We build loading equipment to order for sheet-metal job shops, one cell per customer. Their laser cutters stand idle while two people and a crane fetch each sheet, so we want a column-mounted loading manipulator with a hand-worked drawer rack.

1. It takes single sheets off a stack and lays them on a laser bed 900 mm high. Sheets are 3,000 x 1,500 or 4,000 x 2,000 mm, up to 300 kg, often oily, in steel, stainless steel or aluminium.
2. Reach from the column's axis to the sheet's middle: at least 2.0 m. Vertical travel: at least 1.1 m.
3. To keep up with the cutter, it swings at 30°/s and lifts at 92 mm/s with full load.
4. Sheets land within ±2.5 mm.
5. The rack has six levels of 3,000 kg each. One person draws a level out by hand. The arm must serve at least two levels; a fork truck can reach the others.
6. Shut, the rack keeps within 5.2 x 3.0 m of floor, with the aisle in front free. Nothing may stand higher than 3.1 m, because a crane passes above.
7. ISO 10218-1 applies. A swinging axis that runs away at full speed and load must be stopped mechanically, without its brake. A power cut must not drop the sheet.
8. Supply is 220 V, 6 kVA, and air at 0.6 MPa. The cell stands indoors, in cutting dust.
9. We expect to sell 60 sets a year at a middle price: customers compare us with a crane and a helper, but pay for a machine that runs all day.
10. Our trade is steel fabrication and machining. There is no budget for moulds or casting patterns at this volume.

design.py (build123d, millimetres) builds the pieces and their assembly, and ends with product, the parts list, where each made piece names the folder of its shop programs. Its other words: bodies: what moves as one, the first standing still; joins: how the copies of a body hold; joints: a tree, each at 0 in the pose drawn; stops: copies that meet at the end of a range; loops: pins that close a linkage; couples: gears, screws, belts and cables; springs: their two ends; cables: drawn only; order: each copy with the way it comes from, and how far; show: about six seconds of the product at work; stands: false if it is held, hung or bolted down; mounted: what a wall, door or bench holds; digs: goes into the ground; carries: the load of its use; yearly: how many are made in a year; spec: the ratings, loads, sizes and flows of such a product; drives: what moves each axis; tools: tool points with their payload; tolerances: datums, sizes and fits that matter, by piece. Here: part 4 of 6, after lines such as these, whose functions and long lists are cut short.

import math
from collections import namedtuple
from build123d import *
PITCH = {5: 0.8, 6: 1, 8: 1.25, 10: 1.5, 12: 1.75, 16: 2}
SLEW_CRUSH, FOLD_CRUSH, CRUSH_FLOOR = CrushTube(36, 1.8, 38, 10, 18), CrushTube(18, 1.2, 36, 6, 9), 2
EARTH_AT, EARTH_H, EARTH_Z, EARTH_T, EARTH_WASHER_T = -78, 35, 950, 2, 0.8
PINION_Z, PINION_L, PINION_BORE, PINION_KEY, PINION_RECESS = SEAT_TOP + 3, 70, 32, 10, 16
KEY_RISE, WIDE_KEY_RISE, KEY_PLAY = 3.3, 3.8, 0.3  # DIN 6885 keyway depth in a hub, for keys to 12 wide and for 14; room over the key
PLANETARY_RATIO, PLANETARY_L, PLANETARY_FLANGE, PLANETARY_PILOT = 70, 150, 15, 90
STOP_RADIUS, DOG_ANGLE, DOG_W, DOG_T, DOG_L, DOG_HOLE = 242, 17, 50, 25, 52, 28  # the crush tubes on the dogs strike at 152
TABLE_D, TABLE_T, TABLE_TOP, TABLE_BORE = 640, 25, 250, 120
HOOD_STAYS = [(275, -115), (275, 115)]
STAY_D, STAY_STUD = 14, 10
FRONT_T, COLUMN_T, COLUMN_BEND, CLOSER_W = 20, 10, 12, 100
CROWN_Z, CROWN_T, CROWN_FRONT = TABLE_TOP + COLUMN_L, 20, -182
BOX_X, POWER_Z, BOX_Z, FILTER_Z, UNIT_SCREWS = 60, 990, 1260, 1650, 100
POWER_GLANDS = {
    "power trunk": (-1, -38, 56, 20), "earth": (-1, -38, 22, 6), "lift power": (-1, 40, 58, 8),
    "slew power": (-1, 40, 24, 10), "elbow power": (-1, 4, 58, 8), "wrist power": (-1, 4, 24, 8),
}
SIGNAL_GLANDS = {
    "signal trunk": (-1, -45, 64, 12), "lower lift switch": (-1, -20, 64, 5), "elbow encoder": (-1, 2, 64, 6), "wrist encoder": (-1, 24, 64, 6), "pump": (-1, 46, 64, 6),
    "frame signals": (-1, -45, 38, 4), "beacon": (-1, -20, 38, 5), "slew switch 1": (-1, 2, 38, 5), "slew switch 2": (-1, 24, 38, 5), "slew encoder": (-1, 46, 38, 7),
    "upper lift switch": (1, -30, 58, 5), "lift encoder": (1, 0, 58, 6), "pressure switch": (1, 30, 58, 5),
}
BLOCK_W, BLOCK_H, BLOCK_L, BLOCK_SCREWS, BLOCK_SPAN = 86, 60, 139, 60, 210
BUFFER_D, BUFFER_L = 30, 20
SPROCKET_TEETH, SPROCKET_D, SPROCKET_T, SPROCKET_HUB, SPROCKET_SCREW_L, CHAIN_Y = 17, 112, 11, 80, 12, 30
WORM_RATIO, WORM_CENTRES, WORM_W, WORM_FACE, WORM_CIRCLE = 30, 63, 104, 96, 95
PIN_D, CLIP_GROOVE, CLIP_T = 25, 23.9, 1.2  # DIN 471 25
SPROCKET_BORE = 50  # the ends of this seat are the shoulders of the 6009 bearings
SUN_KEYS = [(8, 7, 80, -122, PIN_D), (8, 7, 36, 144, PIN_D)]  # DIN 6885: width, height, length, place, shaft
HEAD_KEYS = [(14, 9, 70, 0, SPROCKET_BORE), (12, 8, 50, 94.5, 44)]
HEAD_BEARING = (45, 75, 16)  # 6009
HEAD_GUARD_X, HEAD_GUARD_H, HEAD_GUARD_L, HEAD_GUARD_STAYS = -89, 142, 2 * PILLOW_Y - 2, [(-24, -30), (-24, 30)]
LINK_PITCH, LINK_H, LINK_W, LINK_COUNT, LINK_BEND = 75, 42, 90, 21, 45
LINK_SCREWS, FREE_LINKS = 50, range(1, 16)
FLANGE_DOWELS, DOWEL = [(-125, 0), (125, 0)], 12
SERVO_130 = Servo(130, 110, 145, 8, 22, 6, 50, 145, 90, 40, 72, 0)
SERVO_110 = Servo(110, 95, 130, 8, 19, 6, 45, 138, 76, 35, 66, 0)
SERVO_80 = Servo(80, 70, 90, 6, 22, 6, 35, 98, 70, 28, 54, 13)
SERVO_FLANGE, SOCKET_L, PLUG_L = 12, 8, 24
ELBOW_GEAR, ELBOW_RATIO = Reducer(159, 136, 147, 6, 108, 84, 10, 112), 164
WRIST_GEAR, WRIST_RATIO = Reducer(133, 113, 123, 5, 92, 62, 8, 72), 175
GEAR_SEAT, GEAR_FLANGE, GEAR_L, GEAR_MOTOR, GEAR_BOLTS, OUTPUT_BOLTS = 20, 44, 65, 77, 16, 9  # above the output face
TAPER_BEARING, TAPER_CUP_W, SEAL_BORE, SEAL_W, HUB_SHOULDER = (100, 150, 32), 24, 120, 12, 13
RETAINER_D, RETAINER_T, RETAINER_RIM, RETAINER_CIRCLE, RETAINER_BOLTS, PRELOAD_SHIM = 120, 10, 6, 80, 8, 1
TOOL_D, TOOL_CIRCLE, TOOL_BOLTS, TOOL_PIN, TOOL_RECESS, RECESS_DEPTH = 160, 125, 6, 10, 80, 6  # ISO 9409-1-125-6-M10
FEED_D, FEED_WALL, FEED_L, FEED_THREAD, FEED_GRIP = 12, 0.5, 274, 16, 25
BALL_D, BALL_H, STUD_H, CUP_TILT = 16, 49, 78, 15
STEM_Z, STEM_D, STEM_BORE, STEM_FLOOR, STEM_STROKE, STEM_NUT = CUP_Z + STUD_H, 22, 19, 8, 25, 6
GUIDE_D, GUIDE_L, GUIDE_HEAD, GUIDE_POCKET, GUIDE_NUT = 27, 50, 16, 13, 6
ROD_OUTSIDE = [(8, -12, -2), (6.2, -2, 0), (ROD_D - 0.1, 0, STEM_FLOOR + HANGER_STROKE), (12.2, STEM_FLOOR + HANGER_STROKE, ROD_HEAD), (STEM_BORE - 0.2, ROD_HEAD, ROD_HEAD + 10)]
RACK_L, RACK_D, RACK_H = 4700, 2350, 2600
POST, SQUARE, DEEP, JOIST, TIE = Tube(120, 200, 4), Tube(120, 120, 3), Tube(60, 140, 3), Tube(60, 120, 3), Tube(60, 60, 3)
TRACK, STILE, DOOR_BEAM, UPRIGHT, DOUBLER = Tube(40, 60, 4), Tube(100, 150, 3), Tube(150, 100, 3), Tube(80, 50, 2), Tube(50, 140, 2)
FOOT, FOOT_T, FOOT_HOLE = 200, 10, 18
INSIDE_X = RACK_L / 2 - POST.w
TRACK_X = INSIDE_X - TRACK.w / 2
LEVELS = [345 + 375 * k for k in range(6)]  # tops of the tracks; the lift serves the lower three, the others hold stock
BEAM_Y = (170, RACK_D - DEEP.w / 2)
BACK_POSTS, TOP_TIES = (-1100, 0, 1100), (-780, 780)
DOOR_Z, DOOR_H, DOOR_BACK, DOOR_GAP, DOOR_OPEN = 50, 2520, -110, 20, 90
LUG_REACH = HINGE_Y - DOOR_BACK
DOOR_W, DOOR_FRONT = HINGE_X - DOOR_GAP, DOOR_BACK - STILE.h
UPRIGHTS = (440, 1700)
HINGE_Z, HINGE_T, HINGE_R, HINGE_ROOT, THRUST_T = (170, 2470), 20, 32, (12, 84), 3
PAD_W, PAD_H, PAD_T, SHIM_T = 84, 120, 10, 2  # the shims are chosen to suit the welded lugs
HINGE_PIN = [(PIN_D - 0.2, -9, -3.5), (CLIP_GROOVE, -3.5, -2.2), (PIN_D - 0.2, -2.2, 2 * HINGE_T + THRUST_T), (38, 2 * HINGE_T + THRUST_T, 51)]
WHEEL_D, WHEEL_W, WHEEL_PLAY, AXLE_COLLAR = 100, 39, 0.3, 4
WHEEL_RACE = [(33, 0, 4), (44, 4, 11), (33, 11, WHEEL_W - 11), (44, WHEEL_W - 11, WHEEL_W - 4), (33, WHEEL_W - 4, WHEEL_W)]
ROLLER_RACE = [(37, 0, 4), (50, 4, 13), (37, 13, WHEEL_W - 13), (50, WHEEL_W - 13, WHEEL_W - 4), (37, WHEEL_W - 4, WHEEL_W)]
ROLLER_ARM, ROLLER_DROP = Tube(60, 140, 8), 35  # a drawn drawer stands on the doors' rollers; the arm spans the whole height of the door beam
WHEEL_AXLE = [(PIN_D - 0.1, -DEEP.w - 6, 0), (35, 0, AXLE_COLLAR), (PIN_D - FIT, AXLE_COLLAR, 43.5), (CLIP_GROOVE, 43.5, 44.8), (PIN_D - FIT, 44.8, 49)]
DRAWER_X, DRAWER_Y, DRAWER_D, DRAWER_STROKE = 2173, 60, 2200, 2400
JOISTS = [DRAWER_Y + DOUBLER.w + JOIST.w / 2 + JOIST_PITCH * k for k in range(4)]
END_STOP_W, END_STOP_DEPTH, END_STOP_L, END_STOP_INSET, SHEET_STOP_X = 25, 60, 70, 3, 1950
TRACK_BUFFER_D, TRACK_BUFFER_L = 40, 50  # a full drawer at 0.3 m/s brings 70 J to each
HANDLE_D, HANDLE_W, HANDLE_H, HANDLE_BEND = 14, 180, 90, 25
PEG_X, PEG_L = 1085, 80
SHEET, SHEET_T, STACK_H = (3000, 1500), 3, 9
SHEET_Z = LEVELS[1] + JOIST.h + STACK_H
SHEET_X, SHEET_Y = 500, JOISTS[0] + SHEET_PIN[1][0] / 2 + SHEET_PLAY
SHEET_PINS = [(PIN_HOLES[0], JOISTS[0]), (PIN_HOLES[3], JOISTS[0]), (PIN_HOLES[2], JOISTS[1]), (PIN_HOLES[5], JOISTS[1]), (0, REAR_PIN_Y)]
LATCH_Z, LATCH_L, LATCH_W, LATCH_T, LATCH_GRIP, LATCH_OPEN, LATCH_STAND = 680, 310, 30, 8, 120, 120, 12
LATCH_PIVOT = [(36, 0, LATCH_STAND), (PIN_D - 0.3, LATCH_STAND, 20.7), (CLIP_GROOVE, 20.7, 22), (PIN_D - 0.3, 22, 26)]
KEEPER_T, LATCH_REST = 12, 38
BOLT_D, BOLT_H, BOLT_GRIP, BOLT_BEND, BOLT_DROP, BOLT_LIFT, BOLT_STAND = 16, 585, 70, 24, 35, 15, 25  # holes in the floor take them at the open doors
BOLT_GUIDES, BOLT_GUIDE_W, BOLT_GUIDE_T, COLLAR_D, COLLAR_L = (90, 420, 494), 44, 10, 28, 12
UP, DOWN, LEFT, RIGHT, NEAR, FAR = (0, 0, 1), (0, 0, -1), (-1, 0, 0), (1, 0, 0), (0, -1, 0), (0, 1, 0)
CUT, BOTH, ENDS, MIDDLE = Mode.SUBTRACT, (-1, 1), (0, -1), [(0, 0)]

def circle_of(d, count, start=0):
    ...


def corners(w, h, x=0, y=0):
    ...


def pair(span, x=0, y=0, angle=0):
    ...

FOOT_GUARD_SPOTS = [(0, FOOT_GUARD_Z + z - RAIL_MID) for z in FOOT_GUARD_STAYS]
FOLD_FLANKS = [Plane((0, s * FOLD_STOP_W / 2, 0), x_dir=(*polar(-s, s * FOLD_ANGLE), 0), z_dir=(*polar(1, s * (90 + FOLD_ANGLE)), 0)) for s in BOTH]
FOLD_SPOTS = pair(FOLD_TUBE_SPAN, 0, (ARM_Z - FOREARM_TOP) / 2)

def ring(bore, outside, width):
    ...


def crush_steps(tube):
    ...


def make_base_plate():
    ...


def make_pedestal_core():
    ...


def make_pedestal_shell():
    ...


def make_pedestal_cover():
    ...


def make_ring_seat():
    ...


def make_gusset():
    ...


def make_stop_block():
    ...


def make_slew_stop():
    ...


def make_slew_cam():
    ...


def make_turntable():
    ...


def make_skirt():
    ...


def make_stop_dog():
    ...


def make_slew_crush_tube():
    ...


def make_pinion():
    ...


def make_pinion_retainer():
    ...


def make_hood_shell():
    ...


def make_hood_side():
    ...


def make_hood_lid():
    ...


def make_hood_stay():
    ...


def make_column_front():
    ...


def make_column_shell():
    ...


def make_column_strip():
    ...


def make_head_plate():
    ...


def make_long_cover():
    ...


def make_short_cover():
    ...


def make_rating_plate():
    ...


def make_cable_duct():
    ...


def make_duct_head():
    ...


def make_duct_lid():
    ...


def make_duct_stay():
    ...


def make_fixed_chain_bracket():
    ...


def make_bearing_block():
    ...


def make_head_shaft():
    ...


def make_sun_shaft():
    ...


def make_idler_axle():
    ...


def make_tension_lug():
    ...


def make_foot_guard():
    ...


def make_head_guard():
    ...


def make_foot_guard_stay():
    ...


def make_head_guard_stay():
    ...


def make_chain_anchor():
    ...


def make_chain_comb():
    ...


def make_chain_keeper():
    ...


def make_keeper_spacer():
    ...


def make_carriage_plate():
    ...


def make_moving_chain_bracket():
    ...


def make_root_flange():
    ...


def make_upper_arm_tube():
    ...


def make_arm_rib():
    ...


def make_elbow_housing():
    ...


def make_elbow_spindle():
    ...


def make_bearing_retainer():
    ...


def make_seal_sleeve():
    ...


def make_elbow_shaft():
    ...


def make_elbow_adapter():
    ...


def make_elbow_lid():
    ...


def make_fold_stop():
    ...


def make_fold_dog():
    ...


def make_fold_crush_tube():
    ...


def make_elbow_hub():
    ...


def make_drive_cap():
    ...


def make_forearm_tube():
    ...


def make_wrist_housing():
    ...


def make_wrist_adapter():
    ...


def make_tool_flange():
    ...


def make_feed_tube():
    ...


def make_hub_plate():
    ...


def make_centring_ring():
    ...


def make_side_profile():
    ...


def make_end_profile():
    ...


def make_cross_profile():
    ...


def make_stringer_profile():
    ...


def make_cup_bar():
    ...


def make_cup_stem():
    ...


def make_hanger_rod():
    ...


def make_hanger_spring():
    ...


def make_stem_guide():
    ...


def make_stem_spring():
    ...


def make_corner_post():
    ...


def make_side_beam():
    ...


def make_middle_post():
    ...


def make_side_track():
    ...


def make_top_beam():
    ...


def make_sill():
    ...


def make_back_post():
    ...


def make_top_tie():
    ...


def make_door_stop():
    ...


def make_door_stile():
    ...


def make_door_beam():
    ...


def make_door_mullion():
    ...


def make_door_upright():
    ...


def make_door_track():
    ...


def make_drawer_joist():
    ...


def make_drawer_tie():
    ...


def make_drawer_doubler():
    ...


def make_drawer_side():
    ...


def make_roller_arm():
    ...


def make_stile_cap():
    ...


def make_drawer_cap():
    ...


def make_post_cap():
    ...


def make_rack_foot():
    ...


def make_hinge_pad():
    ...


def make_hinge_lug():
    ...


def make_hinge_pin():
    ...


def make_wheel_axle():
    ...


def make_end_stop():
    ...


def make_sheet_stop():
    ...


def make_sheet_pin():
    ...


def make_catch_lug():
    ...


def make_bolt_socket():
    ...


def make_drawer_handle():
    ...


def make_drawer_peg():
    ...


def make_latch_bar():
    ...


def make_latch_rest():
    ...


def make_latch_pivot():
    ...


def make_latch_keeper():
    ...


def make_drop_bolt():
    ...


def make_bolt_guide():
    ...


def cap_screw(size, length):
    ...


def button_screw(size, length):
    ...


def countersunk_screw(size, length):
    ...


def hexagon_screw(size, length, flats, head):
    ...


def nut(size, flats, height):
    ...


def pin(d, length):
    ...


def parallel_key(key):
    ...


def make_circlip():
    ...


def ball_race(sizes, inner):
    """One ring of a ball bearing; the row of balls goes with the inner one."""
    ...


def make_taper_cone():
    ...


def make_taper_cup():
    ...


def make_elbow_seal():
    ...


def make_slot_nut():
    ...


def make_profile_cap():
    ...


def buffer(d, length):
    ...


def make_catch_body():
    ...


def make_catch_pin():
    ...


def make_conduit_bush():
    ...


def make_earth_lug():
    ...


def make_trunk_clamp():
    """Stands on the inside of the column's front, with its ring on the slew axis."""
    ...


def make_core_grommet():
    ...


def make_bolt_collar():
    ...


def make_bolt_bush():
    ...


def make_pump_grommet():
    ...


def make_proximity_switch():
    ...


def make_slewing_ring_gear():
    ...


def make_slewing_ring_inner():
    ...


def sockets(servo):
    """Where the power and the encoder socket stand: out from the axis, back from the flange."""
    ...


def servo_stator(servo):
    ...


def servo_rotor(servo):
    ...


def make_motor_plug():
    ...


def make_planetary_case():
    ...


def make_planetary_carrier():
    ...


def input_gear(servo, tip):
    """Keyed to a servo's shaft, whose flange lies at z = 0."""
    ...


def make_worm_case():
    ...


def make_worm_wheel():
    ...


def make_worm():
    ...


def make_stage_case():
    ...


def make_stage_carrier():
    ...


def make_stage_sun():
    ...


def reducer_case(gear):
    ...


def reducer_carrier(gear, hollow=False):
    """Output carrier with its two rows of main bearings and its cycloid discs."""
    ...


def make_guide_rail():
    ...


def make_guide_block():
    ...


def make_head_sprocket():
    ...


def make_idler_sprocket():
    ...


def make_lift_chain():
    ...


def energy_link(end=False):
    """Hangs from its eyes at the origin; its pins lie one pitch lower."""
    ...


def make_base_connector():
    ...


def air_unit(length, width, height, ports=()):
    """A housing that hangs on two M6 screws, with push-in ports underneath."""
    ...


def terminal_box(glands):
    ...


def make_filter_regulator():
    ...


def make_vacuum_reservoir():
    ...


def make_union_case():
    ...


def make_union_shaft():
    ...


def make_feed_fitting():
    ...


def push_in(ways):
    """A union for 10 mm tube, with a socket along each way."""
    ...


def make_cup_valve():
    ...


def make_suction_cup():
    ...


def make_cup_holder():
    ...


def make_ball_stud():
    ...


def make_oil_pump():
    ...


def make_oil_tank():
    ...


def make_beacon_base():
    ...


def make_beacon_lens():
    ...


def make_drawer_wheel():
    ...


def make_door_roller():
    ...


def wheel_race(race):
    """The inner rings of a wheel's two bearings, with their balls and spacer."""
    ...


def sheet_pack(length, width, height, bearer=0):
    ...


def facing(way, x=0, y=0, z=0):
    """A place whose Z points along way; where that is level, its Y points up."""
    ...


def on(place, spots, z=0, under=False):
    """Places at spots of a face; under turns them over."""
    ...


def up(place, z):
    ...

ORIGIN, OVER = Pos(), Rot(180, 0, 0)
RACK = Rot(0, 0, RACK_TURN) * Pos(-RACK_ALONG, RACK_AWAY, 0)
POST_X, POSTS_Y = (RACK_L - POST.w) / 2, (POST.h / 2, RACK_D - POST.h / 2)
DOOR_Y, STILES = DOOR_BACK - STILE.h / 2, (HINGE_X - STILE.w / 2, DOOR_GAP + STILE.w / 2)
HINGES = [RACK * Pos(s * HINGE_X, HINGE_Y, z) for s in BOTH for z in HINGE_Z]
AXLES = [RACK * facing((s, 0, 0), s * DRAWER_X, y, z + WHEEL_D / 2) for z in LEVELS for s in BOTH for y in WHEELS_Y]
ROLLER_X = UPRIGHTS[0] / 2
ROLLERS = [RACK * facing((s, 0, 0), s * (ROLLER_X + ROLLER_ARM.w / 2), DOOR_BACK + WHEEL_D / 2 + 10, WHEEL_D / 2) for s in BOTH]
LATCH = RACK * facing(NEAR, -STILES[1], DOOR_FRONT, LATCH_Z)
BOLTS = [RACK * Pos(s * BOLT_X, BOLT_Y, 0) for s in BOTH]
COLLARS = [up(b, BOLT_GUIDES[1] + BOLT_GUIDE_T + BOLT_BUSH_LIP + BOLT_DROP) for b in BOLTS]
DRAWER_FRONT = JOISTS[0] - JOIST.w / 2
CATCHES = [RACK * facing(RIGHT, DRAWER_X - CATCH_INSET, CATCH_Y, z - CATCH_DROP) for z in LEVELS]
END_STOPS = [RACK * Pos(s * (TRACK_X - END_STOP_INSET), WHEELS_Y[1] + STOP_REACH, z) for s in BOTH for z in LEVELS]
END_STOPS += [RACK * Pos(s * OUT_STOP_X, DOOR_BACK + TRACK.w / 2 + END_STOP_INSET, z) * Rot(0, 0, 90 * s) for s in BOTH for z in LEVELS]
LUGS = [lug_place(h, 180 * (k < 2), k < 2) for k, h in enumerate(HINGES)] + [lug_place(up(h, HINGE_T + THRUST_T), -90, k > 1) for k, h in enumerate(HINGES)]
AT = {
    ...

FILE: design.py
    # Rack frame
    "Rack foot": [RACK * Pos(s * (RACK_L - FOOT) / 2, y, 0) * Rot(0, 0, 180 * (s < 0)) for s in BOTH for y in POSTS_Y],
    "Corner post": [RACK * Pos(s * POST_X, y, FOOT_T) for s in BOTH for y in POSTS_Y],
    "Post cap": [RACK * Pos(s * POST_X, y - DEEP.w / 2, RACK_H) for s in BOTH for y in POSTS_Y],
    "Side beam": [RACK * facing(FAR, s * POST_X, POST.h, z) for s in BOTH for z in (FOOT_T + SQUARE.h / 2, RACK_H - SQUARE.h / 2)],
    "Middle post": [RACK * Pos(s * POST_X, RACK_D / 2, FOOT_T + SQUARE.h) for s in BOTH],
    "Side track": [RACK * facing(FAR, s * TRACK_X, 0, z - TRACK.h / 2) for s in BOTH for z in LEVELS],
    "Sill": [RACK * facing(RIGHT, -INSIDE_X, y, FOOT_T + JOIST.h / 2) for y in BEAM_Y],
    "Top beam": [RACK * facing(RIGHT, -RACK_L / 2, y, RACK_H + DEEP.h / 2) for y in BEAM_Y],
    "Back post": [RACK * Pos(x, BEAM_Y[1], FOOT_T + JOIST.h) for x in BACK_POSTS],
    "Top tie": [RACK * facing(FAR, x, BEAM_Y[0] + DEEP.w / 2, RACK_H + DEEP.h / 2) for x in TOP_TIES],
    "Door stop": [RACK * facing(FAR, s * STILES[1], DOOR_BACK, DOOR_Z + TIE.h / 2 + 5) for s in BOTH],
    "Bolt socket": [RACK],
    "End stop": END_STOPS,
    "Track buffer": [p * facing(NEAR, 0, -END_STOP_DEPTH / 2, WHEEL_D / 2) for p in END_STOPS],
    # Doors
    "Hinge pad": [p * facing(RIGHT, LUG_REACH - PAD_T, sum(HINGE_ROOT) / 2, HINGE_T / 2) for p in LUGS],
    "Hinge lug": LUGS,
    "Hinge pin": HINGES,
    "Thrust washer": [up(h, HINGE_T) for h in HINGES],
    "Hinge shim": [up(h, -SHIM_T) for h in HINGES],
    "Door stile": [RACK * Pos(s * x, DOOR_Y, DOOR_Z) for s in BOTH for x in STILES],
    "Stile cap": [RACK * Pos(s * x, DOOR_Y, DOOR_Z + DOOR_H) for s in BOTH for x in STILES],
    "Door beam": [RACK * facing((s, 0, 0), s * (DOOR_GAP + STILE.w), DOOR_Y, DOOR_Z + z) for s in BOTH for z in (DOOR_BEAM.h / 2, DOOR_H - DOOR_BEAM.h / 2)],
    "Door mullion": [RACK * Pos(s * sum(STILES) / 2, DOOR_Y, DOOR_Z + DOOR_BEAM.h) for s in BOTH],
    "Door upright": [RACK * Pos(s * x, DOOR_BACK - UPRIGHT.h / 2, DOOR_Z + DOOR_BEAM.h) for s in BOTH for x in UPRIGHTS],
    "Door track": [RACK * facing((s, 0, 0), s * DOOR_GAP, DOOR_BACK + TRACK.w / 2, z - TRACK.h / 2) for s in BOTH for z in LEVELS],
    "Roller arm": [RACK * facing(FAR, s * ROLLER_X, DOOR_BACK, WHEEL_D / 2 + ROLLER_DROP) for s in BOTH],
    "Door roller": [up(p, AXLE_COLLAR + WHEEL_PLAY) for p in ROLLERS],
    "Door roller race": [up(p, AXLE_COLLAR + WHEEL_PLAY) for p in ROLLERS],
    "Latch pivot": [LATCH],
    "Latch rest": [LATCH * Rot(0, 0, a) * Pos(LATCH_REST, s * (LATCH_W + HANDLE_D) / 2, 0) for s, a in zip(BOTH, (0, LATCH_OPEN))],
    "Latch bar": [up(LATCH, LATCH_STAND + 0.15)],
    "Latch keeper": [RACK * facing(LEFT, STILES[1] + KEEPER_T / 2, DOOR_FRONT, LATCH_Z - LATCH_W / 2)],
    "Bolt guide": [up(b, z) for b in BOLTS for z in BOLT_GUIDES],
    "Bolt bush": [up(b, z + BOLT_GUIDE_T) for b in BOLTS for z in BOLT_GUIDES],
    "Drop bolt": [b * Rot(0, 0, -90) for b in BOLTS],
    "Bolt collar": COLLARS,
    "Collar set screw": [p * facing(NEAR, 0, -BOLT_D / 2 - 8, COLLAR_L / 2) for p in COLLARS],
    # Drawers
    "Drawer side": [RACK * facing(FAR, s * (DRAWER_X - DEEP.w / 2), DRAWER_Y, z + WHEEL_D / 2) for z in LEVELS for s in BOTH],
    "Drawer joist": [RACK * facing(RIGHT, DEEP.w - DRAWER_X, y, z + JOIST.h / 2) for z in LEVELS for y in JOISTS],
    "Drawer tie": [RACK * facing(FAR, 0, y + JOIST.w / 2, z + JOIST.h / 2) for z in LEVELS for y in JOISTS[:-1]],
    "Drawer doubler": [RACK * facing((-s, 0, 0), s * (DRAWER_X - DEEP.w), DRAWER_Y + DOUBLER.w / 2, z + WHEEL_D / 2) for z in LEVELS for s in BOTH],
    "Drawer cap": [RACK * facing(NEAR, s * (DRAWER_X - DEEP.w / 2), DRAWER_Y, z + WHEEL_D / 2) for z in LEVELS for s in BOTH],
    "Sheet stop": [RACK * Pos(s * SHEET_STOP_X, JOISTS[-1] + END_STOP_W / 2, z + JOIST.h) for z in LEVELS for s in BOTH],
    "Drawer handle": [RACK * facing(NEAR, 0, DRAWER_FRONT, z + JOIST.h / 2) for z in LEVELS],
    "Drawer peg": [RACK * facing(NEAR, s * PEG_X, DRAWER_FRONT, z + JOIST.h / 2) for z in LEVELS for s in BOTH],
    "Catch lug": CATCHES,
    "Catch body": CATCHES,
    "Catch pin": CATCHES,
    "Sheet pin": on(RACK, SHEET_PINS, SHEET_Z - STACK_H),
    "Wheel axle": AXLES + ROLLERS,
    "Drawer wheel": [up(p, AXLE_COLLAR + WHEEL_PLAY) for p in AXLES],
    "Drawer wheel race": [up(p, AXLE_COLLAR + WHEEL_PLAY) for p in AXLES],
    "Circlip": [up(p, WHEEL_AXLE[3][1] + 0.05) for p in AXLES + ROLLERS]
    + [up(h, HINGE_PIN[1][2] - 0.05) * OVER for h in HINGES]
    + [up(LATCH, LATCH_PIVOT[2][1] + 0.05)],
    "Sheet stack": [RACK * Pos(SHEET_X, SHEET_Y, SHEET_Z - STACK_H)],
    "Top sheet": [RACK * Pos(SHEET_X, SHEET_Y, SHEET_Z)],
    "Sheet pack": [RACK * Pos(0, DRAWER_FRONT + 45, z + JOIST.h) for z in LEVELS[2:4]],
}


def copies(name, piece):
    return [place * piece for place in AT[name]]


if __name__ == "__main__":
    assembly = Compound(children=[
        *copies("Base plate", make_base_plate()),  # Base plate
        *copies("Pedestal core", make_pedestal_core()),  # Pedestal core
        *copies("Ring seat", make_ring_seat()),  # Ring seat
        *copies("Pedestal shell", make_pedestal_shell()),  # Pedestal shell
        *copies("Pedestal cover", make_pedestal_cover()),  # Pedestal cover
        *copies("Pedestal cover screw", button_screw(6, 12)),  # Pedestal cover screw
        *copies("Earth lug", make_earth_lug()),  # Earth lug
        *copies("Earth washer", ring(8.4, 15, EARTH_WASHER_T)),  # Earth washer
        *copies("Earth screw", cap_screw(8, 12)),  # Earth screw
        *copies("Core grommet", make_core_grommet()),  # Core grommet
        *copies("Gusset", make_gusset()),  # Gusset
        *copies("Stop block", make_stop_block()),  # Stop block
        *copies("Slew stop", make_slew_stop()),  # Slew stop
        *copies("Slew cam", make_slew_cam()),  # Slew cam
        *copies("Buffer", buffer(BUFFER_D, BUFFER_L)),  # Buffer
        *copies("Levelling screw", pin(16, -25)),  # Levelling screw
        *copies("Base connector", make_base_connector()),  # Base connector
        *copies("Slewing ring gear", make_slewing_ring_gear()),  # Slewing ring gear
        *copies("Slewing ring inner", make_slewing_ring_inner()),  # Slewing ring inner
        *copies("Ring screw", cap_screw(16, 50)),  # Ring screw
        *copies("Turntable", make_turntable()),  # Turntable
        *copies("Turntable screw", cap_screw(16, 70)),  # Turntable screw
        *copies("Stop dog", make_stop_dog()),  # Stop dog
        *copies("Slew crush tube", make_slew_crush_tube()),  # Slew crush tube
        *copies("Skirt", make_skirt()),  # Skirt
        *copies("Skirt screw", button_screw(6, 12)),  # Skirt screw
        *copies("Planetary case", make_planetary_case()),  # Planetary case
        *copies("Planetary carrier", make_planetary_carrier()),  # Planetary carrier
        *copies("Planetary sun", input_gear(SERVO_130, 69.5)),  # Planetary sun
        *copies("Pinion", make_pinion()),  # Pinion
        *copies("Pinion retainer", make_pinion_retainer()),  # Pinion retainer
        *copies("Pinion screw, thread lock", cap_screw(10, 25)),  # Pinion screw, thread lock
        *copies("Slew motor", servo_stator(SERVO_130)),  # Slew motor
        *copies("Slew rotor", servo_rotor(SERVO_130)),  # Slew rotor
        *copies("Hood shell", make_hood_shell()),  # Hood shell
        *copies("Hood side", make_hood_side()),  # Hood side
        *copies("Hood lid", make_hood_lid()),  # Hood lid
        *copies("Hood stay", make_hood_stay()),  # Hood stay
        *copies("Hood screw", button_screw(8, 16)),  # Hood screw
        *copies("Planetary screw", cap_screw(8, 35)),  # Planetary screw
        *copies("Proximity switch", make_proximity_switch()),  # Proximity switch
        *copies("Switch nut", nut(12, 18, 6)),  # Switch nut
        *copies("Column front", make_column_front()),  # Column front
        *copies("Column shell", make_column_shell()),  # Column shell
        *copies("Column strip", make_column_strip()),  # Column strip
        *copies("Head plate", make_head_plate()),  # Head plate
        *copies("Head plate screw", cap_screw(10, 25)),  # Head plate screw
        *copies("Long cover", make_long_cover()),  # Long cover
        *copies("Short cover", make_short_cover()),  # Short cover
        *copies("Cover screw", button_screw(6, 12)),  # Cover screw
        *copies("Rating plate", make_rating_plate()),  # Rating plate
        *copies("Oil pump", make_oil_pump()),  # Oil pump
        *copies("Oil tank", make_oil_tank()),  # Oil tank
        *copies("Pump grommet", make_pump_grommet()),  # Pump grommet
        *copies("Trunk clamp", make_trunk_clamp()),  # Trunk clamp
        *copies("Power box", terminal_box(POWER_GLANDS)),  # Power box
        *copies("Junction box", terminal_box(SIGNAL_GLANDS)),  # Junction box
        *copies("Filter regulator", make_filter_regulator()),  # Filter regulator
        *copies("Wall screw", button_screw(6, 20)),  # Wall screw
        *copies("Cable duct", make_cable_duct()),  # Cable duct
        *copies("Duct head", make_duct_head()),  # Duct head
        *copies("Duct lid", make_duct_lid()),  # Duct lid
        *copies("Duct stay", make_duct_stay()),  # Duct stay
        *copies("Duct screw", cap_screw(8, 25)),  # Duct screw
        *copies("Fixed chain bracket", make_fixed_chain_bracket()),  # Fixed chain bracket
        *copies("Moving chain bracket", make_moving_chain_bracket()),  # Moving chain bracket
        *copies("Energy chain end", energy_link(True)),  # Energy chain end
        *copies("Energy chain link", energy_link()),  # Energy chain link
        *copies("Fitting screw", cap_screw(6, 16)),  # Fitting screw
        *copies("Guide rail", make_guide_rail()),  # Guide rail
        *copies("Guide block", make_guide_block()),  # Guide block
        *copies("Rail screw", cap_screw(12, 35)),  # Rail screw
        *copies("Bearing block", make_bearing_block()),  # Bearing block
        *copies("Bearing block screw", cap_screw(10, 40)),  # Bearing block screw
        *copies("Head bearing outer", ball_race(HEAD_BEARING, False)),  # Head bearing outer
        *copies("Head bearing inner", ball_race(HEAD_BEARING, True)),  # Head bearing inner
        *copies("Head shaft", make_head_shaft()),  # Head shaft
        *copies("Sun shaft", make_sun_shaft()),  # Sun shaft
        *copies("Sun shaft circlip", make_circlip()),  # Sun shaft circlip
        *copies("Gearbox key", parallel_key(SUN_KEYS[0])),  # Gearbox key
        *copies("Sun key", parallel_key(SUN_KEYS[1])),  # Sun key
        *copies("Sprocket key", parallel_key(HEAD_KEYS[0])),  # Sprocket key
        *copies("Carrier key", parallel_key(HEAD_KEYS[1])),  # Carrier key
        *copies("Head sprocket", make_head_sprocket()),  # Head sprocket
        *copies("Sprocket set screw", pin(8, -SPROCKET_SCREW_L)),  # Sprocket set screw
        *copies("Worm case", make_worm_case()),  # Worm case
        *copies("Worm wheel", make_worm_wheel()),  # Worm wheel
        *copies("Worm", make_worm()),  # Worm
        *copies("Lift stage case", make_stage_case()),  # Lift stage case
        *copies("Lift stage carrier", make_stage_carrier()),  # Lift stage carrier
        *copies("Lift stage sun", make_stage_sun()),  # Lift stage sun
        *copies("Gearbox screw", cap_screw(8, 25)),  # Gearbox screw
        *copies("Lift motor", servo_stator(SERVO_130)),  # Lift motor
        *copies("Lift rotor", servo_rotor(SERVO_130)),  # Lift rotor
        *copies("Tension lug", make_tension_lug()),  # Tension lug
        *copies("Idler axle", make_idler_axle()),  # Idler axle
        *copies("Idler bearing", ball_race((25, 52, 15), True)),  # Idler bearing
        *copies("Idler circlip", make_circlip()),  # Idler circlip
        *copies("Idler sprocket", make_idler_sprocket()),  # Idler sprocket
        *copies("Tension screw", hexagon_screw(8, 80, 13, 5.3)),  # Tension screw
        *copies("Tension nut", nut(8, 13, 6.8)),  # Tension nut
        *copies("Lift chain", make_lift_chain()),  # Lift chain
        *copies("Foot guard", make_foot_guard()),  # Foot guard
        *copies("Foot guard stay", make_foot_guard_stay()),  # Foot guard stay
        *copies("Head guard", make_head_guard()),  # Head guard
        *copies("Head guard stay", make_head_guard_stay()),  # Head guard stay
        *copies("Guard screw", button_screw(8, 16)),  # Guard screw
        *copies("Chain anchor", make_chain_anchor()),  # Chain anchor
        *copies("Chain comb", make_chain_comb()),  # Chain comb
        *copies("Chain keeper", make_chain_keeper()),  # Chain keeper
        *copies("Keeper spacer", make_keeper_spacer()),  # Keeper spacer
        *copies("Keeper screw", cap_screw(8, 45)),  # Keeper screw
        *copies("Carriage plate", make_carriage_plate()),  # Carriage plate
        *copies("Block screw", cap_screw(10, 25)),  # Block screw
        *copies("Anchor screw", cap_screw(10, 30)),  # Anchor screw
        *copies("Root flange", make_root_flange()),  # Root flange
        *copies("Root dowel", pin(DOWEL, 40)),  # Root dowel
        *copies("Root screw", cap_screw(16, 40)),  # Root screw
        *copies("Upper arm tube", make_upper_arm_tube()),  # Upper arm tube
        *copies("Arm rib", make_arm_rib()),  # Arm rib
        *copies("Elbow housing", make_elbow_housing()),  # Elbow housing
        *copies("Elbow reducer case", reducer_case(ELBOW_GEAR)),  # Elbow reducer case
        *copies("Elbow reducer carrier", reducer_carrier(ELBOW_GEAR)),  # Elbow reducer carrier
        *copies("Elbow input gear", input_gear(SERVO_110, 68.5)),  # Elbow input gear
        *copies("Elbow adapter", make_elbow_adapter()),  # Elbow adapter
        *copies("Elbow reducer screw", cap_screw(6, 60)),  # Elbow reducer screw
        *copies("Elbow motor", servo_stator(SERVO_110)),  # Elbow motor
        *copies("Elbow rotor", servo_rotor(SERVO_110)),  # Elbow rotor
        *copies("Elbow lid", make_elbow_lid()),  # Elbow lid
        *copies("Lid screw", button_screw(6, 12)),  # Lid screw
        *copies("Elbow shaft", make_elbow_shaft()),  # Elbow shaft
        *copies("Elbow shaft screw", cap_screw(10, 30)),  # Elbow shaft screw
        *copies("Elbow spindle", make_elbow_spindle()),  # Elbow spindle
        *copies("Spindle screw", cap_screw(10, 25)),  # Spindle screw
        *copies("Seal sleeve", make_seal_sleeve()),  # Seal sleeve
        *copies("Elbow bearing cone", make_taper_cone()),  # Elbow bearing cone
        *copies("Elbow bearing cup", make_taper_cup()),  # Elbow bearing cup
        *copies("Elbow seal", make_elbow_seal()),  # Elbow seal
        *copies("Preload shim", ring(TAPER_BEARING[0], RETAINER_D, PRELOAD_SHIM)),  # Preload shim
        *copies("Bearing retainer", make_bearing_retainer()),  # Bearing retainer
        *copies("Retainer screw, thread lock", countersunk_screw(8, 25)),  # Retainer screw, thread lock
        *copies("Fold stop", make_fold_stop()),  # Fold stop
        *copies("Fold crush tube", make_fold_crush_tube()),  # Fold crush tube
        *copies("Fold dog", make_fold_dog()),  # Fold dog
        *copies("Elbow hub", make_elbow_hub()),  # Elbow hub
        *copies("Drive cap", make_drive_cap()),  # Drive cap
        *copies("Drive cap screw", countersunk_screw(6, 16)),  # Drive cap screw
        *copies("Forearm tube", make_forearm_tube()),  # Forearm tube
        *copies("Wrist housing", make_wrist_housing()),  # Wrist housing
        *copies("Wrist reducer case", reducer_case(WRIST_GEAR)),  # Wrist reducer case
        *copies("Wrist reducer carrier", reducer_carrier(WRIST_GEAR, True)),  # Wrist reducer carrier
        *copies("Wrist input gear", input_gear(SERVO_80, 68.5)),  # Wrist input gear
        *copies("Wrist adapter", make_wrist_adapter()),  # Wrist adapter
        *copies("Wrist reducer screw", cap_screw(5, 60)),  # Wrist reducer screw
        *copies("Wrist motor", servo_stator(SERVO_80)),  # Wrist motor
        *copies("Wrist rotor", servo_rotor(SERVO_80)),  # Wrist rotor
        *copies("Wrist motor screw", cap_screw(6, 25)),  # Wrist motor screw
        *copies("Motor screw", cap_screw(8, 25)),  # Motor screw
        *copies("Motor plug", make_motor_plug()),  # Motor plug
        *copies("Beacon base", make_beacon_base()),  # Beacon base
        *copies("Beacon lens", make_beacon_lens()),  # Beacon lens
        *copies("Conduit bush", make_conduit_bush()),  # Conduit bush
        *copies("Tool flange", make_tool_flange()),  # Tool flange
        *copies("Tool flange screw", cap_screw(8, 25)),  # Tool flange screw
        *copies("Tool dowel", pin(TOOL_PIN, 20)),  # Tool dowel
        *copies("Hub plate", make_hub_plate()),  # Hub plate
        *copies("Centring ring", make_centring_ring()),  # Centring ring
        *copies("Hub screw", cap_screw(10, 25)),  # Hub screw
        *copies("Rotary union case", make_union_case()),  # Rotary union case
        *copies("Rotary union shaft", make_union_shaft()),  # Rotary union shaft
        *copies("Union screw", cap_screw(6, 16)),  # Union screw
        *copies("Feed tube", make_feed_tube()),  # Feed tube
        *copies("Feed fitting", make_feed_fitting()),  # Feed fitting
        *copies("Side profile", make_side_profile()),  # Side profile
        *copies("End profile", make_end_profile()),  # End profile
        *copies("Cross profile", make_cross_profile()),  # Cross profile
        *copies("Stringer profile", make_stringer_profile()),  # Stringer profile
        *copies("Profile screw", cap_screw(8, 45)),  # Profile screw
        *copies("Profile cap", make_profile_cap()),  # Profile cap
        *copies("Slot nut", make_slot_nut()),  # Slot nut
        *copies("Plate screw", button_screw(8, 20)),  # Plate screw
        *copies("Cup bar", make_cup_bar()),  # Cup bar
        *copies("Bar screw", button_screw(8, 20)),  # Bar screw
        *copies("Stem guide", make_stem_guide()),  # Stem guide
        *copies("Guide nut", nut(GUIDE_D, 32, GUIDE_NUT)),  # Guide nut
        *copies("Stem spring", make_stem_spring()),  # Stem spring
        *copies("Cup stem", make_cup_stem()),  # Cup stem
        *copies("Stem nut, thread lock", nut(STEM_D, 27, STEM_NUT)),  # Stem nut, thread lock
        *copies("Hanger spring", make_hanger_spring()),  # Hanger spring
        *copies("Hanger rod", make_hanger_rod()),  # Hanger rod
        *copies("Ball stud", make_ball_stud()),  # Ball stud
        *copies("Suction cup", make_suction_cup()),  # Suction cup
        *copies("Cup holder", make_cup_holder()),  # Cup holder
        *copies("Cup valve", make_cup_valve()),  # Cup valve
        *copies("Tube tee", push_in([DOWN, FAR, NEAR])),  # Tube tee
        *copies("Vacuum ejector", air_unit(140, 32, 50, (-50, 0, 50))),  # Vacuum ejector
        *copies("Vacuum reservoir", make_vacuum_reservoir()),  # Vacuum reservoir
        *copies("Air manifold", air_unit(130, 24, 30, (-40, 0, 40))),  # Air manifold
        *copies("Sheet sensor", air_unit(120, 24, 45, (0,))),  # Sheet sensor
        *copies("Unit screw", button_screw(6, 20)),  # Unit screw
        *copies("Rack foot", make_rack_foot()),  # Rack foot
        *copies("Corner post", make_corner_post()),  # Corner post
        *copies("Post cap", make_post_cap()),  # Post cap
        *copies("Side beam", make_side_beam()),  # Side beam
        *copies("Middle post", make_middle_post()),  # Middle post
        *copies("Side track", make_side_track()),  # Side track
        *copies("Sill", make_sill()),  # Sill
        *copies("Top beam", make_top_beam()),  # Top beam
        *copies("Back post", make_back_post()),  # Back post
        *copies("Top tie", make_top_tie()),  # Top tie
        *copies("Door stop", make_door_stop()),  # Door stop
        *copies("Bolt socket", make_bolt_socket()),  # Bolt socket
        *copies("End stop", make_end_stop()),  # End stop
        *copies("Track buffer", buffer(TRACK_BUFFER_D, TRACK_BUFFER_L)),  # Track buffer
        *copies("Hinge pad", make_hinge_pad()),  # Hinge pad
        *copies("Hinge lug", make_hinge_lug()),  # Hinge lug
        *copies("Hinge pin", make_hinge_pin()),  # Hinge pin
        *copies("Thrust washer", ring(PIN_D + 0.5, 44, THRUST_T)),  # Thrust washer
        *copies("Hinge shim", ring(PIN_D + 0.2, 35, SHIM_T)),  # Hinge shim
        *copies("Door stile", make_door_stile()),  # Door stile
        *copies("Stile cap", make_stile_cap()),  # Stile cap
        *copies("Door beam", make_door_beam()),  # Door beam
        *copies("Door mullion", make_door_mullion()),  # Door mullion
        *copies("Door upright", make_door_upright()),  # Door upright
        *copies("Door track", make_door_track()),  # Door track
        *copies("Roller arm", make_roller_arm()),  # Roller arm
        *copies("Door roller", make_door_roller()),  # Door roller
        *copies("Door roller race", wheel_race(ROLLER_RACE)),  # Door roller race
        *copies("Latch pivot", make_latch_pivot()),  # Latch pivot
        *copies("Latch rest", make_latch_rest()),  # Latch rest
        *copies("Latch bar", make_latch_bar()),  # Latch bar
        *copies("Latch keeper", make_latch_keeper()),  # Latch keeper
        *copies("Bolt guide", make_bolt_guide()),  # Bolt guide
        *copies("Bolt bush", make_bolt_bush()),  # Bolt bush
        *copies("Drop bolt", make_drop_bolt()),  # Drop bolt
        *copies("Bolt collar", make_bolt_collar()),  # Bolt collar
        *copies("Collar set screw", pin(6, -8)),  # Collar set screw
        *copies("Drawer side", make_drawer_side()),  # Drawer side
        *copies("Drawer joist", make_drawer_joist()),  # Drawer joist
        *copies("Drawer tie", make_drawer_tie()),  # Drawer tie
        *copies("Drawer doubler", make_drawer_doubler()),  # Drawer doubler
        *copies("Drawer cap", make_drawer_cap()),  # Drawer cap
        *copies("Sheet stop", make_sheet_stop()),  # Sheet stop
        *copies("Drawer handle", make_drawer_handle()),  # Drawer handle
        *copies("Drawer peg", make_drawer_peg()),  # Drawer peg
        *copies("Catch lug", make_catch_lug()),  # Catch lug
        *copies("Catch body", make_catch_body()),  # Catch body
        *copies("Catch pin", make_catch_pin()),  # Catch pin
        *copies("Sheet pin", make_sheet_pin()),  # Sheet pin
        *copies("Wheel axle", make_wheel_axle()),  # Wheel axle
        *copies("Drawer wheel", make_drawer_wheel()),  # Drawer wheel
        *copies("Drawer wheel race", wheel_race(WHEEL_RACE)),  # Drawer wheel race
        *copies("Circlip", make_circlip()),  # Circlip
        *copies("Sheet stack", sheet_pack(*SHEET, STACK_H)),  # Sheet stack
        *copies("Top sheet", sheet_pack(*SHEET, SHEET_T)),  # Top sheet
        *copies("Sheet pack", sheet_pack(4000, 2000, 45, 60)),  # Sheet pack
    ])


# The product

S235, S355, DC01, C45, CRMO = "mild steel S235", "structural steel S355", "steel DC01", "steel C45", "alloy steel 42CrMo4"
FREE_CUTTING, ALUMINIUM, EXTRUDED = "free-cutting steel 11SMnPb30", "aluminium 6061-T6", "aluminium 6063-T6"
WHITE, BLACK, ORANGE, GREY, BLUE = "#e8e7e3 paint", "#1f1f21 paint", "#e06f06 paint", "#d3d7da paint", "#28509a paint"
SERVO_1500 = "AC servo motor 130 flange, 220 V 1.5 kW, 7.2 N m, 2000 rpm, with 8 N m spring brake and multi-turn absolute encoder"
SERVO_1000 = "AC servo motor 110 flange, 220 V 1 kW, 4 N m, 2500 rpm, high inertia 13 kg cm2, with 8 N m spring brake and multi-turn absolute encoder"
SERVO_750 = "AC servo motor 80 flange, 220 V 750 W, 2.4 N m, 3000 rpm, high inertia 3.4 kg cm2, hollow shaft, with 2.5 N m spring brake and multi-turn absolute encoder"
SLEWING_RING = "four-point ball slewing ring bearing, 104 outer teeth of module 4, with lip seals"
PLANETARY_BOX = "planetary gearbox 70:1, 230 N m, backlash 8 arcmin"
WORM_GEARBOX = "worm gearbox size 63, 30:1, 160 N m, hollow shaft 25, for a 130 servo flange"
LIFT_STAGE = "planetary gearbox stage 3:1, 500 N m, sealed and greased, with keyed bores in its floating sun and carrier"
ELBOW_REDUCER = "cycloidal reducer 164:1, 412 N m, sealed and greased"
WRIST_REDUCER = "cycloidal reducer 175:1, 245 N m, sealed, with hollow input shaft and crossed-roller output bearing"
TAPER = "taper roller bearing 32020, 100 x 150 x 32"  # back to back with load centres 78 apart, each bears 64 kN at full payload; static rating about 280 kN
GUIDE = "profile rail guide size 45, 2040 long, with two sealed blocks HGL45CA"
IDLER_UNIT = "idler sprocket 12B-1, 17 teeth, on ball bearing 6205-2RS"
ENERGY_CHAIN = "energy chain 42 x 90, pitch 75, R 100"
OILER = "automatic oil pump 24 V 20 W with 0.7 l tank"
DRAWER_WHEEL = "flanged steel wheel 100 on two ball bearings 6205-2RS, 1500 kg"
DOOR_WHEEL = "steel wheel 100 x 39 on two ball bearings 6305-2RS, 2200 kg"
BEACON = "LED beacon 24 V 3 W"
PLUNGER = "spring index plunger M20 x 1.5, pin 12, stroke 15, with rest position"
ROTARY_UNION = "rotary union with slip ring: one air passage, 1 MPa, and four rings, 24 V 2 A"
CUP = "suction cup 140, oil-resistant, on a ball joint M8, with push-in port"
CARRIER_END = PINION_Z + PINION_RECESS + 1 - TABLE_TOP


def made(material, finish, **more):
    return {"material": material, "finish": finish, **more}


def standard(name):
    return {"bought": name}


def unit(name, material, finish, grams, threads=None):
    return {"bought": name, "material": material, "finish": finish, "grams": grams, **({"threads": threads} if threads else {})}


def thread(d, mouth, end, spots=MIDDLE, plane=Plane.XY, pitch=None, male=False):
    at = lambda u, v, z: list(plane.from_local_coords((u, v, z)))
    return [{"male": male, "d": d, "pitch": pitch or PITCH[d], "from": at(u, v, mouth), "to": at(u, v, end)} for u, v in spots]


def socket_threads(servo):
    return [t for out, back in sockets(servo) for t in thread(16, out, out + SOCKET_L, [(0, back)], Plane.YZ, 1, True)]


def stud_thread(tube):
    d, tip, end = crush_steps(tube)[0]
    return thread(d, end, tip, male=True)


def output_threads(gear):
    return thread(gear.out_screw, 0, 20, circle_of(gear.out_circle, OUTPUT_BOLTS))


CIRCLIP = {**unit("circlip DIN 471 25 x 1.2", "spring steel", "blackened steel", 2), "flexible": True}
STAY_THREAD = thread(8, -2, -STAY_STUD, male=True)
BUFFER = unit("rubber buffer 30 x 20, M8 stud", "rubber NR", "black rubber", 30, thread(8, 0, -12, male=True))

HANGERS = thread(6, 0, -14, pair(UNIT_SCREWS))
WORM_THREADS = thread(8, 0, 18, circle_of(WORM_CIRCLE, 4, 45))
WORM_THREADS += thread(8, WORM_FACE, WORM_FACE - 15, [(u + WORM_CENTRES, v + WORM_W / 2) for u, v in circle_of(SERVO_130.circle, 4, 45)], Plane.YZ)
PIECES = {
    # Base
    "Base plate": made(S235, BLACK),
    "Pedestal core": made(S235, BLACK),
    "Ring seat": made(S235, BLACK),
    "Pedestal shell": made(S235, BLACK),
    "Pedestal cover": made(DC01, BLACK),
    "Pedestal cover screw": standard("ISO7380 M6x12"),
    "Earth lug": unit("crimp ring terminal M8 for 6 mm2 earth wire", "copper", "tin", 5),
    "Earth washer": unit("toothed lock washer DIN 6798 A 8.4", "spring steel", "zinc steel", 1),
    "Earth screw": standard("ISO4762 M8x12"),
    "Core grommet": unit("push-in grommet for a 50 hole", "rubber CR", "black rubber", 12),
    "Gusset": made(S235, BLACK),
    "Stop block": made(S235, BLACK),
    "Slew stop": made(S355, BLACK),
    "Slew cam": made(S235, BLACK),
    "Buffer": BUFFER,
    "Levelling screw": standard("ISO4026 M16x25"),
    "Base connector": unit("hybrid bulkhead connector with keyed plug: 4 x servo power 20 A, signals, air", "PA6-GF30", "black plastic", 350),
    # Slew
    "Slewing ring gear": unit(SLEWING_RING, "steel", "blackened steel", 17000),
    "Slewing ring inner": unit(SLEWING_RING, "steel", "steel", 13500),
    "Ring screw": standard("ISO4762 M16x50"),
    "Turntable": made(S235, WHITE, threads=thread(8, TABLE_T, 0, HOOD_STAYS)),
    "Turntable screw": standard("ISO4762 M16x70"),
    "Stop dog": made(S355, WHITE, threads=thread(SLEW_CRUSH.stud, DOG_T / 2, -DOG_T / 2, [(0, DOG_HOLE)], Plane.XZ)),
    "Slew crush tube": made(EXTRUDED, "aluminium", threads=stud_thread(SLEW_CRUSH)),
    "Skirt": made(DC01, WHITE),
    "Skirt screw": standard("ISO7380 M6x12"),
    "Planetary case": unit(PLANETARY_BOX, "steel", "aluminium", 5800, thread(8, PLANETARY_L, PLANETARY_L - 20, circle_of(SERVO_130.circle, 4, 45))),
    "Planetary carrier": unit(PLANETARY_BOX, "steel", "steel", 2800, thread(10, CARRIER_END, CARRIER_END + 26)),
    "Planetary sun": unit(PLANETARY_BOX, "steel", "steel", 300),
    "Pinion": made(CRMO, "steel"),
    "Pinion retainer": made(S235, "zinc steel"),
    "Pinion screw, thread lock": standard("ISO4762 M10x25"),
    "Slew motor": unit(SERVO_1500, "aluminium", BLACK, 6800, socket_threads(SERVO_130)),
    "Slew rotor": unit(SERVO_1500, "steel", "steel", 2400),
    "Hood shell": made(DC01, WHITE),
    "Hood side": made(DC01, WHITE),
    "Hood lid": made(DC01, WHITE),
    "Hood stay": made(FREE_CUTTING, "zinc steel", threads=STAY_THREAD),
    "Hood screw": standard("ISO7380 M8x16"),
    "Planetary screw": standard("ISO4762 M8x35"),
    "Proximity switch": unit("inductive proximity switch M12 x 1, 24 V PNP, 4 mm", "brass", "nickel", 30, thread(12, 45, 0, pitch=1, male=True)),
    "Switch nut": standard("ISO4035 M12x1"),
    # Column
    "Column front": made(S235, WHITE, threads=thread(8, FRONT_T, 0, FOOT_GUARD_SPOTS)),
    "Column shell": made(S235, WHITE),
    "Column strip": made(S235, WHITE),
    "Head plate": made(S235, WHITE, threads=thread(8, CROWN_T, 0, HEAD_GUARD_STAYS)),
    "Head plate screw": standard("ISO4762 M10x25"),
    "Long cover": made(DC01, WHITE),
    "Short cover": made(DC01, WHITE),
    "Cover screw": standard("ISO7380 M6x12"),
    "Rating plate": made("aluminium 5052-H32", BLACK),
    "Oil pump": unit(OILER, "ABS", "#1d2f5c plastic", 1600),
    "Oil tank": unit(OILER, "PC", "#cfc9a0 plastic", 200),
    "Pump grommet": unit("push-in grommet for a 20 hole", "rubber CR", "black rubber", 2),
    "Trunk clamp": unit("rubber-lined cable clamp 42 on a spacer with M8 stud", "steel", "zinc steel", 170, thread(8, 0, -9, male=True)),
    "Power box": unit("junction box with 6 screened cable glands, 32 A terminals and earth stud", "aluminium", "grey paint", 1400, HANGERS),
    "Junction box": unit("junction box with 13 screened cable glands, terminals and 24 V fieldbus I/O board", "aluminium", "grey paint", 1500, HANGERS),
    "Filter regulator": unit("air filter-regulator G3/8, 0.6 MPa, with pressure switch", "aluminium", "aluminium", 700, HANGERS),
    "Wall screw": standard("ISO7380 M6x20"),
    "Cable duct": made(DC01, WHITE),
    "Duct head": made(DC01, WHITE),
    "Duct lid": made(DC01, WHITE),
    "Duct stay": made(S235, WHITE),
    "Duct screw": standard("ISO4762 M8x25"),
    "Fixed chain bracket": made(S235, WHITE),
    "Moving chain bracket": made(S235, BLACK),
    "Energy chain end": unit(ENERGY_CHAIN, "PA6-GF30", "black plastic", 130, thread(6, LINK_H / 2, LINK_H / 2 - 12, pair(LINK_SCREWS, 0, -LINK_PITCH / 2), Plane.YZ)),
    "Energy chain link": unit(ENERGY_CHAIN, "PA6-GF30", "black plastic", 95),
    "Fitting screw": standard("ISO4762 M6x16"),
    # Lift
    "Guide rail": unit(GUIDE, "steel", "#55575a steel", 21200),
    "Guide block": unit(GUIDE, "steel", "blackened steel", 2100, thread(10, BLOCK_H, BLOCK_H - 17, corners(BLOCK_SCREWS, BLOCK_SCREWS))),
    "Rail screw": standard("ISO4762 M12x35"),
    "Bearing block": made(S235, BLACK),
    "Bearing block screw": standard("ISO4762 M10x40"),
    "Head bearing outer": unit("ball bearing 6009-2RS", "steel", "steel", 130),
    "Head bearing inner": unit("ball bearing 6009-2RS", "steel", "steel", 115),
    "Head shaft": made(CRMO, "steel"),
    "Sun shaft": made(C45, "steel"),
    "Sun shaft circlip": CIRCLIP,
    "Gearbox key": unit("parallel key DIN 6885 A 8 x 7 x 80", "steel", "steel", 34),
    "Sun key": unit("parallel key DIN 6885 A 8 x 7 x 36", "steel", "steel", 15),
    "Sprocket key": unit("parallel key DIN 6885 A 14 x 9 x 70", "steel", "steel", 66),
    "Carrier key": unit("parallel key DIN 6885 A 12 x 8 x 50", "steel", "steel", 36),
    "Head sprocket": unit("sprocket 12B-1, 17 hardened teeth, bore 50 keyed", "steel", "steel", 1050, thread(8, SPROCKET_HUB / 2, SPROCKET_BORE / 2 + WIDE_KEY_RISE, [(0, -18)], Plane.YZ)),
    "Sprocket set screw": standard("ISO4026 M8x12"),
    "Worm case": unit(WORM_GEARBOX, "aluminium", "#8d8f92 paint", 4200, WORM_THREADS),
    "Worm wheel": unit(WORM_GEARBOX, "bronze", "blackened steel", 2100),
    "Worm": unit(WORM_GEARBOX, "steel", "steel", 900),
    "Lift stage case": unit(LIFT_STAGE, "steel", BLACK, 6400, thread(8, 0, 18, circle_of(WORM_CIRCLE, 4, 45))),
    "Lift stage carrier": unit(LIFT_STAGE, "steel", "steel", 1800),
    "Lift stage sun": unit(LIFT_STAGE, "steel", "steel", 650),
    "Gearbox screw": standard("ISO4762 M8x25"),
    "Lift motor": unit(SERVO_1500, "aluminium", BLACK, 6800, socket_threads(SERVO_130)),
    "Lift rotor": unit(SERVO_1500, "steel", "steel", 2400),
    "Tension lug": made(S235, WHITE),
    "Idler axle": made(C45, "steel"),
    "Idler bearing": unit(IDLER_UNIT, "steel", "steel", 60),
    "Idler circlip": CIRCLIP,
    "Idler sprocket": unit(IDLER_UNIT, "steel", "steel", 560),
    "Tension screw": standard("ISO4017 M8x80"),
    "Tension nut": standard("ISO4032 M8"),
    "Lift chain": unit("roller chain 12B-1, 19.05 pitch, 232 links, 29 kN", "steel", "blackened steel", 5200),
    "Foot guard": made(DC01, WHITE),
    "Foot guard stay": made(FREE_CUTTING, "zinc steel", threads=STAY_THREAD),
    "Head guard": made(DC01, BLACK),
    "Head guard stay": made(FREE_CUTTING, "zinc steel", threads=STAY_THREAD),
    "Guard screw": standard("ISO7380 M8x16"),
    "Chain anchor": made(S355, "blackened steel"),
    "Chain comb": made(S355, "blackened steel"),
    "Chain keeper": made(S235, "blackened steel"),
    "Keeper spacer": made(S235, "blackened steel"),
    "Keeper screw": standard("ISO4762 M8x45"),
    "Carriage plate": made(S355, BLACK),
    "Block screw": standard("ISO4762 M10x25"),
    "Anchor screw": standard("ISO4762 M10x30"),
    # Link 1 and elbow
    "Root flange": made(S355, ORANGE),
    "Root dowel": standard("ISO2338 12x40"),
    "Root screw": standard("ISO4762 M16x40"),
    "Upper arm tube": made(S355, ORANGE),
    "Arm rib": made(S355, ORANGE),
    "Elbow housing": made(S355, ORANGE),
    "Elbow reducer case": unit(ELBOW_REDUCER, "steel", "blackened steel", 2200),
    "Elbow reducer carrier": unit(ELBOW_REDUCER, "steel", "steel", 3900, output_threads(ELBOW_GEAR)),
    "Elbow input gear": unit(ELBOW_REDUCER, "steel", "steel", 220),
    "Elbow adapter": made(ALUMINIUM, "aluminium"),
    "Elbow reducer screw": standard("ISO4762 M6x60"),
    "Elbow motor": unit(SERVO_1000, "aluminium", BLACK, 4700, socket_threads(SERVO_110)),
    "Elbow rotor": unit(SERVO_1000, "steel", "steel", 2700),
    "Elbow lid": made(DC01, ORANGE),
    "Lid screw": standard("ISO7380 M6x12"),
    "Elbow shaft": made(CRMO, "steel"),
    "Elbow shaft screw": standard("ISO4762 M10x30"),
    "Elbow spindle": made(CRMO, "blackened steel"),
    "Spindle screw": standard("ISO4762 M10x25"),
    "Seal sleeve": made(CRMO, "steel"),
    "Elbow bearing cone": unit(TAPER, "steel", "steel", 1370),
    "Elbow bearing cup": unit(TAPER, "steel", "steel", 530),
    "Elbow seal": unit("lip seal 120 x 150 x 12", "rubber NBR", "black rubber", 70),
    "Preload shim": unit("shim washers DIN 988 100 x 120", "steel", "steel", 27),
    "Bearing retainer": made(CRMO, "blackened steel"),
    "Retainer screw, thread lock": standard("ISO10642 M8x25"),
    "Fold stop": made(S355, ORANGE, threads=[t for flank in FOLD_FLANKS for t in thread(FOLD_CRUSH.stud, 0, -FOLD_CRUSH.stud_length, FOLD_SPOTS, flank)]),
    "Fold crush tube": made(EXTRUDED, "black anodised aluminium", threads=stud_thread(FOLD_CRUSH)),
    "Fold dog": made(S355, ORANGE),
    # Link 2 and wrist
    "Elbow hub": made(S355, ORANGE),
    "Drive cap": made(C45, ORANGE),
    "Drive cap screw": standard("ISO10642 M6x16"),
    "Forearm tube": made(S355, ORANGE),
    "Wrist housing": made(S355, ORANGE),
    "Wrist reducer case": unit(WRIST_REDUCER, "steel", "blackened steel", 1400),
    "Wrist reducer carrier": unit(WRIST_REDUCER, "steel", "steel", 2300, output_threads(WRIST_GEAR)),
    "Wrist input gear": unit(WRIST_REDUCER, "steel", "steel", 200),
    "Wrist adapter": made(ALUMINIUM, "aluminium"),
    "Wrist reducer screw": standard("ISO4762 M5x60"),
    "Wrist motor": unit(SERVO_750, "aluminium", BLACK, 2600, socket_threads(SERVO_80) + thread(FEED_THREAD, SERVO_80.body + SERVO_80.cap_length, SERVO_80.body + 12, pitch=1.5)),
    "Wrist rotor": unit(SERVO_750, "steel", "steel", 1100),
    "Wrist motor screw": standard("ISO4762 M6x25"),
    "Motor screw": standard("ISO4762 M8x25"),
    "Motor plug": unit("keyed servo plug M16, 20 A", "brass", "black plastic", 40, thread(16, 0, SOCKET_L + 2, pitch=1)),
    "Beacon base": unit(BEACON, "ABS", "light grey plastic", 200),
    "Beacon lens": unit(BEACON, "PC", "#b3101c plastic", 90),
    "Conduit bush": unit("push-in grommet for a 36 hole", "rubber CR", "black rubber", 8),
    "Tool flange": made(C45, "blackened steel"),
    "Tool flange screw": standard("ISO4762 M8x25"),
    "Tool dowel": standard("ISO2338 10x20"),
    # Suction frame
    "Hub plate": made(S355, "zinc steel"),
    "Centring ring": made(C45, "blackened steel"),
    "Hub screw": standard("ISO4762 M10x25"),
    "Rotary union case": unit(ROTARY_UNION, "aluminium", "aluminium", 430),
    "Rotary union shaft": unit(ROTARY_UNION, "stainless steel", "stainless steel", 220),
    "Union screw": standard("ISO4762 M6x16"),
    "Feed tube": made("stainless steel 304", "stainless steel"),
    "Feed fitting": unit("bored-through compression fitting for 12 tube, M16 x 1.5, with rounded cable mouth", "brass", "nickel", 50, thread(FEED_THREAD, 0, -10, pitch=1.5, male=True)),
    "Side profile": made(EXTRUDED, "aluminium"),
    "End profile": made(EXTRUDED, "aluminium"),
    "Cross profile": made(EXTRUDED, "aluminium"),
    "Stringer profile": made(EXTRUDED, "aluminium"),
    "Profile screw": standard("ISO4762 M8x45"),
    "Profile cap": unit("end cap for 40 x 80 profile", "PA6", "black plastic", 14),
    "Slot nut": unit("slot nut 8, M8", "steel", "zinc steel", 10, thread(8, -1, -9.5)),
    "Plate screw": standard("ISO7380 M8x20"),
    "Cup bar": made(S355, "zinc steel"),
    "Bar screw": standard("ISO7380 M8x20"),
    "Stem guide": made("brass C360", "nickel"),
    "Guide nut": unit("lock nut M27 x 1.5, 32 across flats", "brass", "nickel", 15, thread(GUIDE_D, 0, GUIDE_NUT, pitch=1.5)),
    "Stem spring": made("stainless steel 304", "stainless steel"),
    "Cup stem": made(CRMO, "nickel"),
    "Stem nut, thread lock": unit("thin nut M22 x 1, 27 across flats", "steel", "zinc steel", 15, thread(STEM_D, 0, STEM_NUT, pitch=1)),
    "Hanger spring": made("spring steel", "steel"),
    "Hanger rod": made(CRMO, "nickel", threads=thread(*ROD_OUTSIDE[0], male=True)),
    "Ball stud": unit(CUP, "steel", "zinc steel", 55, thread(8, STUD_H, STUD_H - 14)),
    "Suction cup": unit(CUP, "rubber NBR", "#e6e4dc rubber", 300),
    "Cup holder": unit(CUP, "aluminium", "aluminium", 80),
    "Cup valve": unit("vacuum flow valve for 10 mm tube, shuts when its cup leaks", "PBT-GF30", "white plastic", 18),
    "Tube tee": unit("push-in tee for 10 mm tube", "PBT-GF30", "white plastic", 20),
    "Vacuum ejector": unit("vacuum ejector with 24 V 2 W suction and blow-off valves, check valve and vacuum switch", "aluminium", "dark grey plastic", 480, HANGERS),
